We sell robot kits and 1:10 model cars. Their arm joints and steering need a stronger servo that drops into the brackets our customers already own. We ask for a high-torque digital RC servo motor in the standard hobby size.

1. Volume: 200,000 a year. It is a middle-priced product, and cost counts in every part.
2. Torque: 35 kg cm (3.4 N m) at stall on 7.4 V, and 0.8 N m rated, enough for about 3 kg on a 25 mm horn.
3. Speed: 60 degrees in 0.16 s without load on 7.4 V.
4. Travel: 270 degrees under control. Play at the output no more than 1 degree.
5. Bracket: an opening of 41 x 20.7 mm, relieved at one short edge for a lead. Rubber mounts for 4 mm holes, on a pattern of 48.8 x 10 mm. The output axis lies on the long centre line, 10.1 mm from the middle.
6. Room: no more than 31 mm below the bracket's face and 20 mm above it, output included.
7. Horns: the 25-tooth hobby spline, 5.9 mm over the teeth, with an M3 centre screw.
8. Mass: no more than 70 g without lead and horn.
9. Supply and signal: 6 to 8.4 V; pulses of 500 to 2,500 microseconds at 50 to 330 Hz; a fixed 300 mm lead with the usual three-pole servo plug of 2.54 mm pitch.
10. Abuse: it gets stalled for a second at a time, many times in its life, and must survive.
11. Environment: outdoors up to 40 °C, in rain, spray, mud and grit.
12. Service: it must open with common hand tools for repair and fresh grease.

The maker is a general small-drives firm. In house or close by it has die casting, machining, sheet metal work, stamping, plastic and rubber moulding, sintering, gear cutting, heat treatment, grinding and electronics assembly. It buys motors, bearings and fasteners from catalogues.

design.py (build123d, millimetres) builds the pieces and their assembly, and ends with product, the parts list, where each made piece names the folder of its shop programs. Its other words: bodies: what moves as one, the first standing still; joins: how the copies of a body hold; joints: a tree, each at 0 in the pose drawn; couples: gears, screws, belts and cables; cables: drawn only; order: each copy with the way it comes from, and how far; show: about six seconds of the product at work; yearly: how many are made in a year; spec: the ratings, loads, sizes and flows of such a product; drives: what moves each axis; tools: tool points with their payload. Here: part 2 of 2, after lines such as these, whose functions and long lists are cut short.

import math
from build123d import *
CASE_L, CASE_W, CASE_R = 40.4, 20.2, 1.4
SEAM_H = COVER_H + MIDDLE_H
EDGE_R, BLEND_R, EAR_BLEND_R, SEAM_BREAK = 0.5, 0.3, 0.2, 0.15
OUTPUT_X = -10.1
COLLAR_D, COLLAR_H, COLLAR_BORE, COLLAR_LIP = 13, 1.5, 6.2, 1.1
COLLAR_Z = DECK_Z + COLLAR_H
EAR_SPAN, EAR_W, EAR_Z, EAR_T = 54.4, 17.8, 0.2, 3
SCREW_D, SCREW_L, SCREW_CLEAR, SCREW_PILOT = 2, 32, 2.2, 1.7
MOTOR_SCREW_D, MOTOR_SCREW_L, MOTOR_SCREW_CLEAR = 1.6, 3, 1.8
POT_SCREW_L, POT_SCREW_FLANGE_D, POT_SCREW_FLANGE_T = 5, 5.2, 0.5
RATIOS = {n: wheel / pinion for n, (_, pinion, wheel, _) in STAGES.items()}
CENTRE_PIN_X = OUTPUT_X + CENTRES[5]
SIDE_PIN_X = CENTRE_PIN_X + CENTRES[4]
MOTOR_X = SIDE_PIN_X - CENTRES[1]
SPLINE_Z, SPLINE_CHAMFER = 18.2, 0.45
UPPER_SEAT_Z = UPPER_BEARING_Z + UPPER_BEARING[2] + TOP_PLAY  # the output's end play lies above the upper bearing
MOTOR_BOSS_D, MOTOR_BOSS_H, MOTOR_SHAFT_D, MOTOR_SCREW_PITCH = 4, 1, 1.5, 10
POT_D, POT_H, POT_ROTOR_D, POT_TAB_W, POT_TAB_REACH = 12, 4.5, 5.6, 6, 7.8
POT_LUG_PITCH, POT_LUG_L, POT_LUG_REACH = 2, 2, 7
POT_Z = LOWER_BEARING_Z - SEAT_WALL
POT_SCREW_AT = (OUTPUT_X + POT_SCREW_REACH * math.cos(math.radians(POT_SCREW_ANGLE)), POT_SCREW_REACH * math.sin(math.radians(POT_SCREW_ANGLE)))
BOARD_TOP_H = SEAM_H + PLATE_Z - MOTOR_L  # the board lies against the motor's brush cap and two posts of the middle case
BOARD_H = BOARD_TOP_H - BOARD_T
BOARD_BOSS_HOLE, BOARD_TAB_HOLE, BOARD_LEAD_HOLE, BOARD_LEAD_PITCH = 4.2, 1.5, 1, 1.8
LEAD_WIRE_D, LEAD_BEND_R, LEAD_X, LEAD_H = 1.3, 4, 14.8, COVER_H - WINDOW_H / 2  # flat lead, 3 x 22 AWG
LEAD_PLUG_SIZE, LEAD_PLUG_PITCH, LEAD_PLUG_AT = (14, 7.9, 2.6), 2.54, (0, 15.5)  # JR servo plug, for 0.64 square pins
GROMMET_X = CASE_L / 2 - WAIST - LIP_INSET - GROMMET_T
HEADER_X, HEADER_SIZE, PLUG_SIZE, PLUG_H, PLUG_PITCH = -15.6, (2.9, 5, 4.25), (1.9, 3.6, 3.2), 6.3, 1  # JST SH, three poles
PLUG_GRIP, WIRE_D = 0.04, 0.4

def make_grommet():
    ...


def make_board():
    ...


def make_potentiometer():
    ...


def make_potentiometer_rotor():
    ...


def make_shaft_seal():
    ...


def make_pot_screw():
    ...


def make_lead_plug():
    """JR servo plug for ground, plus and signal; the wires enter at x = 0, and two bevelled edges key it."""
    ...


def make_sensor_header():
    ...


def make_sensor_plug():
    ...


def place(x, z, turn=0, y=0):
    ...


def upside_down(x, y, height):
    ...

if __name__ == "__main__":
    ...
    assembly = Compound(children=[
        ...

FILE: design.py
        place(OUTPUT_X, (UPPER_SEAT_Z + COLLAR_Z - COLLAR_LIP) / 2) * make_shaft_seal(),  # Shaft seal-1
        place(OUTPUT_X, POT_Z) * make_potentiometer(),  # Potentiometer-1
        place(OUTPUT_X, POT_Z) * make_potentiometer_rotor(),  # Potentiometer rotor-1
        upside_down(*POT_SCREW_AT, SEAM_H + POT_Z - POT_H) * make_pot_screw(),  # Potentiometer screw-1
        Location((0, 0, BOARD_H)) * make_board(),  # Board-1
        Location((*LEAD_PLUG_AT, LEAD_PLUG_SIZE[2] / 2)) * make_lead_plug(),  # Lead plug-1
        Location(Plane((GROMMET_X, 0, LEAD_H), x_dir=(0, 1, 0), z_dir=(1, 0, 0))) * make_grommet(),  # Grommet-1
        Location((HEADER_X, 0, BOARD_TOP_H)) * make_sensor_header(),  # Sensor header-1
        Location((HEADER_X, 0, BOARD_TOP_H + HEADER_SIZE[2])) * make_sensor_plug(),  # Sensor plug-1
    ])

MOTOR = "brushed iron-core DC servo motor, 020 frame 17.1 x 18, rare-earth magnets, 7.4 V, rated 1 A, 21700 rpm, 1.25 ohm, stall 0.0152 N m at 5 A, knurled shaft"
POTENTIOMETER = "servo potentiometer 12 mm, 5k linear, 320 deg track, no end stop, hollow D rotor"
BEARING_618_8, BEARING_684 = "ball bearing 618/8 open, 8 x 16 x 4, greased, static rating 590 N", "ball bearing 684ZZ 4 x 9 x 4"
GREASE = "lithium-soap PAO gear grease with PTFE and EP additives, NLGI 2, 0.4 g: on both pins, all bores, thrust collars and teeth, and the seals"
NYLON = {"material": "PA6-GF30", "finish": "#1c1c1d plastic"}
GEAR_STEEL = {"material": "case-hardening steel 16MnCr5", "finish": "steel"}
RUBBER = {"material": "rubber NBR", "finish": "black rubber"}
ABOVE, BELOW = [0, 0, 1], [0, 0, -1]


def hinge(name, x, **more):
    return {"name": name, "type": "hinge", "on": "case", "moves": name, "at": [x, 0, SEAM_H], "axis": [0, 0, 1], **more}


def sensor_wire(k, colour):
    """One of the three wires from the potentiometer's lugs to its plug, with a loop of slack."""
    lug_h, plug_h, turn_x = SEAM_H + POT_Z - POT_H - POT_LUG_L / 3, BOARD_TOP_H + PLUG_H, OUTPUT_X + 2
    radius, y = (lug_h - plug_h) / 3, k * PLUG_PITCH
    return {"d": WIRE_D, "finish": colour + " plastic", "through": [
        ["case", [OUTPUT_X - POT_LUG_REACH, k * POT_LUG_PITCH, lug_h], [1, 0, 0]],
        ["case", [turn_x, y, lug_h], [1, 0, 0]],
        ["case", [turn_x + radius, y, lug_h - radius], [0, 0, -1]],
        ["case", [turn_x, y, lug_h - 2 * radius], [-1, 0, 0]],
        ["case", [HEADER_X + radius, y, lug_h - 2 * radius], [-1, 0, 0]],
        ["case", [HEADER_X, y, plug_h], [0, 0, -1]]]}


def lead_wire(k, colour):
    """One core of the captive lead: from its hole in the board through the grommet, and round the case to the plug."""
    y, out_x, turn_r = k * LEAD_WIRE_D, CASE_L / 2 + EDGE_R, LEAD_BEND_R + LEAD_WIRE_D
    (plug_x, plug_y), plug_h = LEAD_PLUG_AT, LEAD_PLUG_SIZE[2] / 2
    return {"d": LEAD_WIRE_D, "finish": colour + " plastic", "through": [
        ["case", [LEAD_X, k * BOARD_LEAD_PITCH, BOARD_TOP_H], [0, 0, 1]],
        ["case", [LEAD_X, y, LEAD_H - LEAD_BEND_R], [0, 0, 1]],
        ["case", [LEAD_X + LEAD_BEND_R, y, LEAD_H], [1, 0, 0]],
        ["case", [out_x, y, LEAD_H], [1, 0, 0]],
        ["case", [out_x + turn_r - y, turn_r, LEAD_H], [0, 1, 0]],
        ["case", [out_x + turn_r - y, plug_y - turn_r, LEAD_H], [0, 1, 0]],
        ["case", [out_x, plug_y - y, LEAD_H], [-1, 0, 0]],
        ["case", [plug_x + turn_r, plug_y - y, plug_h], [-1, 0, 0]],
        ["case", [plug_x, plug_y - k * LEAD_PLUG_PITCH, plug_h], [-1, 0, 0]]]}


def cluster_steps(name, travel):
    return [{"group": name.lower() + " cluster", "steps": [{"put": [name + " pinion-1"]}, {"put": [name + " wheel-1"], "from": BELOW, "travel": 5}]},
            {"put": [f"@{name.lower()} cluster"], "from": ABOVE, "travel": travel}]


def screw_steps(n):
    """A case screw goes in with its O-ring on its shank."""
    return [{"group": f"screw {n}", "steps": [{"put": [f"Case screw-{n}"]}, {"put": [f"Screw seal-{n}"], "from": ABOVE, "travel": 35}]},
            {"put": [f"@screw {n}"], "from": BELOW, "travel": 40}]


product = {
    "name": "35 kg cm standard-size digital servo",
    "yearly": 200000,
    "pieces": {
        "Top case": {"folder": "top_case", **NYLON},
        "Middle case": {"folder": "middle_case", **NYLON},
        "Bottom cover": {"folder": "bottom_cover", **NYLON},
        "Grommet": {"folder": "grommet", "material": "TPE", "finish": "black rubber"},
        "Gasket": {"folder": "gasket", "material": "TPE", "finish": "black rubber"},
        "Lower gasket": {"folder": "lower_gasket", "material": "TPE", "finish": "black rubber"},
        "Pin bush": {"folder": "pin_bush", "material": "brass C360", "finish": "brass"},
        "Output shaft": {"folder": "output_shaft", "material": "brass C360", "finish": "brass"},
        "Output gear": {"folder": "output_gear", **GEAR_STEEL},
        "Third pinion": {"folder": "third_pinion", **GEAR_STEEL},
        "Third wheel": {"folder": "third_wheel", **GEAR_STEEL},
        "Second pinion": {"folder": "second_pinion", **GEAR_STEEL},
        "Second wheel": {"folder": "second_wheel", **GEAR_STEEL},
        "First pinion": {"folder": "first_pinion", **GEAR_STEEL},
        "First wheel": {"folder": "first_wheel", "material": "brass C260", "finish": "brass"},
        "Input pinion": {"folder": "input_pinion", **GEAR_STEEL},
        "Input wheel": {"folder": "input_wheel", "material": "brass C260", "finish": "brass"},
        "Motor pinion": {"folder": "motor_pinion", "material": "brass C360", "finish": "brass"},
        "Board": {"folder": "board", "material": "FR4", "finish": "green plastic"},
        "Motor": {"bought": MOTOR, "material": "steel", "finish": "zinc steel", "grams": 16,
                  "threads": [{"male": False, "d": MOTOR_SCREW_D, "pitch": 0.35, "from": [0, y, 0], "to": [0, y, -MOTOR_SCREW_L]} for y in (-MOTOR_SCREW_PITCH / 2, MOTOR_SCREW_PITCH / 2)]},
        "Motor shaft": {"bought": MOTOR, "material": "steel", "finish": "steel", "grams": 0.3},
        "Potentiometer": {"bought": POTENTIOMETER, "material": "PBT", "finish": "#2f6b4a plastic", "grams": 1.2},
        "Potentiometer rotor": {"bought": POTENTIOMETER, "material": "acetal", "finish": "white plastic", "grams": 0.1},
        "Upper bearing inner": {"bought": BEARING_618_8, "material": "bearing steel", "finish": "steel", "grams": 0.9},
        "Upper bearing outer": {"bought": BEARING_618_8, "material": "bearing steel", "finish": "steel", "grams": 2.2},
        "Lower bearing inner": {"bought": BEARING_684, "material": "bearing steel", "finish": "steel", "grams": 0.3},
        "Lower bearing outer": {"bought": BEARING_684, "material": "bearing steel", "finish": "steel", "grams": 0.7},
        "Centre pin": {"bought": "hardened dowel pin 2.5 m6 x 18, steel, ISO 8734", "material": "hardened steel, 60 HRC", "finish": "ground steel", "grams": 0.69},
        "Side pin": {"bought": "hardened dowel pin 2 m6 x 16, steel, ISO 8734", "material": "hardened steel, 60 HRC", "finish": "ground steel", "grams": 0.39},
        "Case screw": {"bought": "TAPPING 2x32", "finish": "blackened steel"},
        "Motor screw": {"bought": "ISO7045 M1.6x3"},  # put in with thread locker
        "Potentiometer screw": {"bought": "washer-head screw for plastics 2 x 5, cross recess", "material": "steel", "finish": "zinc steel", "grams": 0.25,
                                "threads": [{"male": True, "d": SCREW_D, "pitch": -0.63, "from": [0, 0, 0], "to": [0, 0, -POT_SCREW_L]}]},
        "Shaft seal": {"bought": "ORING 8x1", **RUBBER},
        "Screw seal": {"bought": "ORING 2x0.5", **RUBBER},
        "Lead plug": {"bought": "JR servo plug, 3 poles, 2.54 mm pitch, crimped on 300 mm of flat 22 AWG lead", "material": "nylon", "finish": "black plastic", "grams": 0.4},
        "Sensor header": {"bought": "JST SH header BM03B-SRSS-TB, 3 poles", "material": "nylon", "finish": "#e8e0c8 plastic", "grams": 0.07},
        "Sensor plug": {"bought": "JST SH plug SHR-03V-S, 3 poles", "material": "PBT", "finish": "white plastic", "grams": 0.04},
    },
    "bodies": {
        "case": ["Middle case-1"],
        "output": ["Output shaft-1", "Output gear-1", "Upper bearing inner-1", "Lower bearing inner-1", "Potentiometer rotor-1"],
        "third cluster": ["Third pinion-1", "Third wheel-1"],
        "second cluster": ["Second pinion-1", "Second wheel-1"],
        "first cluster": ["First pinion-1", "First wheel-1"],
        "input cluster": ["Input pinion-1", "Input wheel-1"],
        "rotor": ["Motor shaft-1", "Motor pinion-1"],
    },
    "joins": [
        ["Output gear-1", "Output shaft-1", "press"],  # on the spline under the hub, with retaining compound that seals it and holds it against a pull
        # Each wheel drives by the stub's teeth, and its neighbours keep it on the stub; after the press a lap is run through the bore
        ["Third wheel-1", "Third pinion-1", "press"],
        ["Second wheel-1", "Second pinion-1", "press"],
        ["First wheel-1", "First pinion-1", "press"],
        ["Input wheel-1", "Input pinion-1", "press"],
        ["Motor pinion-1", "Motor shaft-1", "press"],  # the bore has the shaft's size: only the knurl's ridges bite, and the brass flows into its grooves
        # The inner rings are push fits at their nominal size; shoulders shut both bearings in
        ["Upper bearing inner-1", "Output gear-1", "press"],
        ["Lower bearing inner-1", "Output shaft-1", "press"],
        # The seats in nylon are snug, not a sure grip: bearings, pins and bush are shut in between the two cases
        ["Upper bearing outer-1", "Top case-1", "press"],
        ["Lower bearing outer-1", "Middle case-1", "press"],
        ["Centre pin-1", "Middle case-1", "press"],
        ["Side pin-1", "Middle case-1", "press"],
        ["Pin bush-1", "Top case-1", "press"],
        ["Board-1", "Motor-1", "solder"],
        ["Sensor header-1", "Board-1", "solder"],
        ["Sensor plug-1", "Sensor header-1", "press"],  # the plug's friction lock
    ],
    "joints": [
        hinge("output", OUTPUT_X, range=[-135, 135]),  # the controller's limits; without power it turns all round, as 270 degree servos do
        hinge("third cluster", CENTRE_PIN_X),
        hinge("second cluster", SIDE_PIN_X),
        hinge("first cluster", CENTRE_PIN_X),
        hinge("input cluster", SIDE_PIN_X),
        hinge("rotor", MOTOR_X),
    ],
    "couples": [
        {"follows": "third cluster", "drive": "output", "ratio": -RATIOS[5], "between": ["Third pinion-1", "Output gear-1"]},
        {"follows": "second cluster", "drive": "third cluster", "ratio": -RATIOS[4], "between": ["Second pinion-1", "Third wheel-1"]},
        {"follows": "first cluster", "drive": "second cluster", "ratio": -RATIOS[3], "between": ["First pinion-1", "Second wheel-1"]},
        {"follows": "input cluster", "drive": "first cluster", "ratio": -RATIOS[2], "between": ["Input pinion-1", "First wheel-1"]},
        {"follows": "rotor", "drive": "input cluster", "ratio": -RATIOS[1], "between": ["Motor pinion-1", "Input wheel-1"]},
    ],
    # 343 to 1, greased: 3.4 N m (35 kg cm) at stall needs 65% efficiency, of 73% worked out; 0.16 s for 60 degrees without load.
    "drives": [{"joint": "output", "by": ["Motor-1", "Motor shaft-1"], "rated": 0.8, "peak": 3.4, "speed": 375, "brake": False}],
    # The payload is what the rated torque holds on the user's 25 mm horn; without the horn it stands on the axis
    "tools": [{"on": "Output shaft-1", "at": [OUTPUT_X, 0, SEAM_H + SPLINE_Z], "payload_kg": 3}],
    # Supply: 7.4 V from the host's pack, 1 A at rated torque and 5 A at stall, on the lead's red and brown cores to J1, and through the resettable fuse F1.
    # Logic: 3.3 V, 5 mA, from the regulator U2, for the controller U1 and the potentiometer.
    # Command: the pulse on the lead's orange core, through R1 to U1.
    # Motor: the bridge Q1 to Q4, which brakes between pulses and whose legs are interlocked by Q5 and Q6; the motor's tabs are soldered into the board.
    # R10 and R11 keep a leg's lower FET off while its upper one switches on; U1 waits 15 us before the lower one takes over.
    # Overload: U1 reads the current on the shunt R2 and the motor's heat on the thermistor RT1. Its program, which is not part of this design, allows 5 A for 2 s
    # and 1 A rms over a minute, moving or holding, and lowers the current from 80 C on. F1 opens on a short in the motor or the bridge.
    # Potentiometer: 3.3 V, wiper and ground on three wires, by the keyed plug to J2 and U1's analogue input. In the track's gap R4 pulls the wiper
    # to 0 V, which no angle on the track gives; U1 then leaves the motor off until the output is turned back.
    # There is no brake, fan or stop button: the drive stops when the pulse or the supply does.
    # The lead is 300 mm long and drawn short
    "cables": [*(sensor_wire(k, colour) for k, colour in ((-1, "red"), (0, "yellow"), (1, "black"))),
               *(lead_wire(k, colour) for k, colour in ((-1, "brown"), (0, "red"), (1, "orange")))],
    "order": [
        {"put": ["Middle case-1"]},
        {"group": "motor", "steps": [{"put": ["Motor-1", "Motor shaft-1"]}, {"put": ["Motor pinion-1"], "from": ABOVE, "travel": 5}]},
        {"put": ["@motor"], "from": BELOW, "travel": 25},
        {"put": ["Motor screw-1", "Motor screw-2"], "from": ABOVE, "travel": 12},
        {"put": ["Lower bearing outer-1", "Lower bearing inner-1"], "from": ABOVE, "travel": 12},
        {"put": ["Centre pin-1", "Side pin-1"], "from": ABOVE, "travel": 12},
        # Pins, clusters and the output gear are greased as they go in.
        *cluster_steps("Input", 20), *cluster_steps("First", 20), *cluster_steps("Second", 15), *cluster_steps("Third", 15),
        # The upper bearing is pushed onto the hub by its inner ring.
        {"group": "output", "steps": [{"put": ["Output shaft-1"]}, {"put": ["Output gear-1"], "from": BELOW, "travel": 28},
                                      {"put": ["Upper bearing outer-1", "Upper bearing inner-1"], "from": ABOVE, "travel": 12}]},
        {"put": ["@output"], "from": ABOVE, "travel": 28},
        {"put": ["Gasket-1"], "from": ABOVE, "travel": 22},
        {"group": "top", "steps": [{"put": ["Top case-1"]}, {"put": ["Shaft seal-1", "Pin bush-1"], "from": BELOW, "travel": 18}]},
        {"put": ["@top"], "from": ABOVE, "travel": 22},
        # The servo is turned over; the lower gasket lies in its rebate before the lead crosses it.
        {"put": ["Potentiometer-1", "Potentiometer rotor-1"], "from": BELOW, "travel": 18},
        {"put": ["Potentiometer screw-1"], "from": BELOW, "travel": 18},
        {"put": ["Lower gasket-1"], "from": BELOW, "travel": 15},
        # The sensor plug hangs on the potentiometer's wires, and is pushed in with the board held just under the case
        {"group": "board", "steps": [{"put": ["Board-1"]}, {"put": ["Sensor header-1"], "from": ABOVE, "travel": 10}, {"put": ["Sensor plug-1"], "from": ABOVE, "travel": 8}]},
        {"put": ["@board"], "from": BELOW, "travel": 15},
        # The grommet and the plug come on the lead, which is soldered to the board; the cover's window then slides over the grommet.
        {"put": ["Grommet-1", "Lead plug-1"], "from": BELOW, "travel": 15},
        {"put": ["Bottom cover-1"], "from": BELOW, "travel": 15},
        *(step for n in range(1, 5) for step in screw_steps(n)),
    ],
    "show": [{"move": {"output": 135}, "seconds": 1.2}, {"move": {"output": -135}, "seconds": 2}, {"move": {"output": 45}, "seconds": 1.2},
             {"move": {"output": -45}, "seconds": 0.8}, {"move": {"output": 0}, "seconds": 0.8}],
    "spec": {"size": [EAR_SPAN, CASE_W, SEAM_H + SPLINE_Z], "grams": 62,  # an estimate, without lead and horn
             "mates": [["Output shaft-1", "M3"]], "volts": 7.4, "grease": GREASE, "loads": [{"joint": "output", "newton_metres": 3.4}]},
}
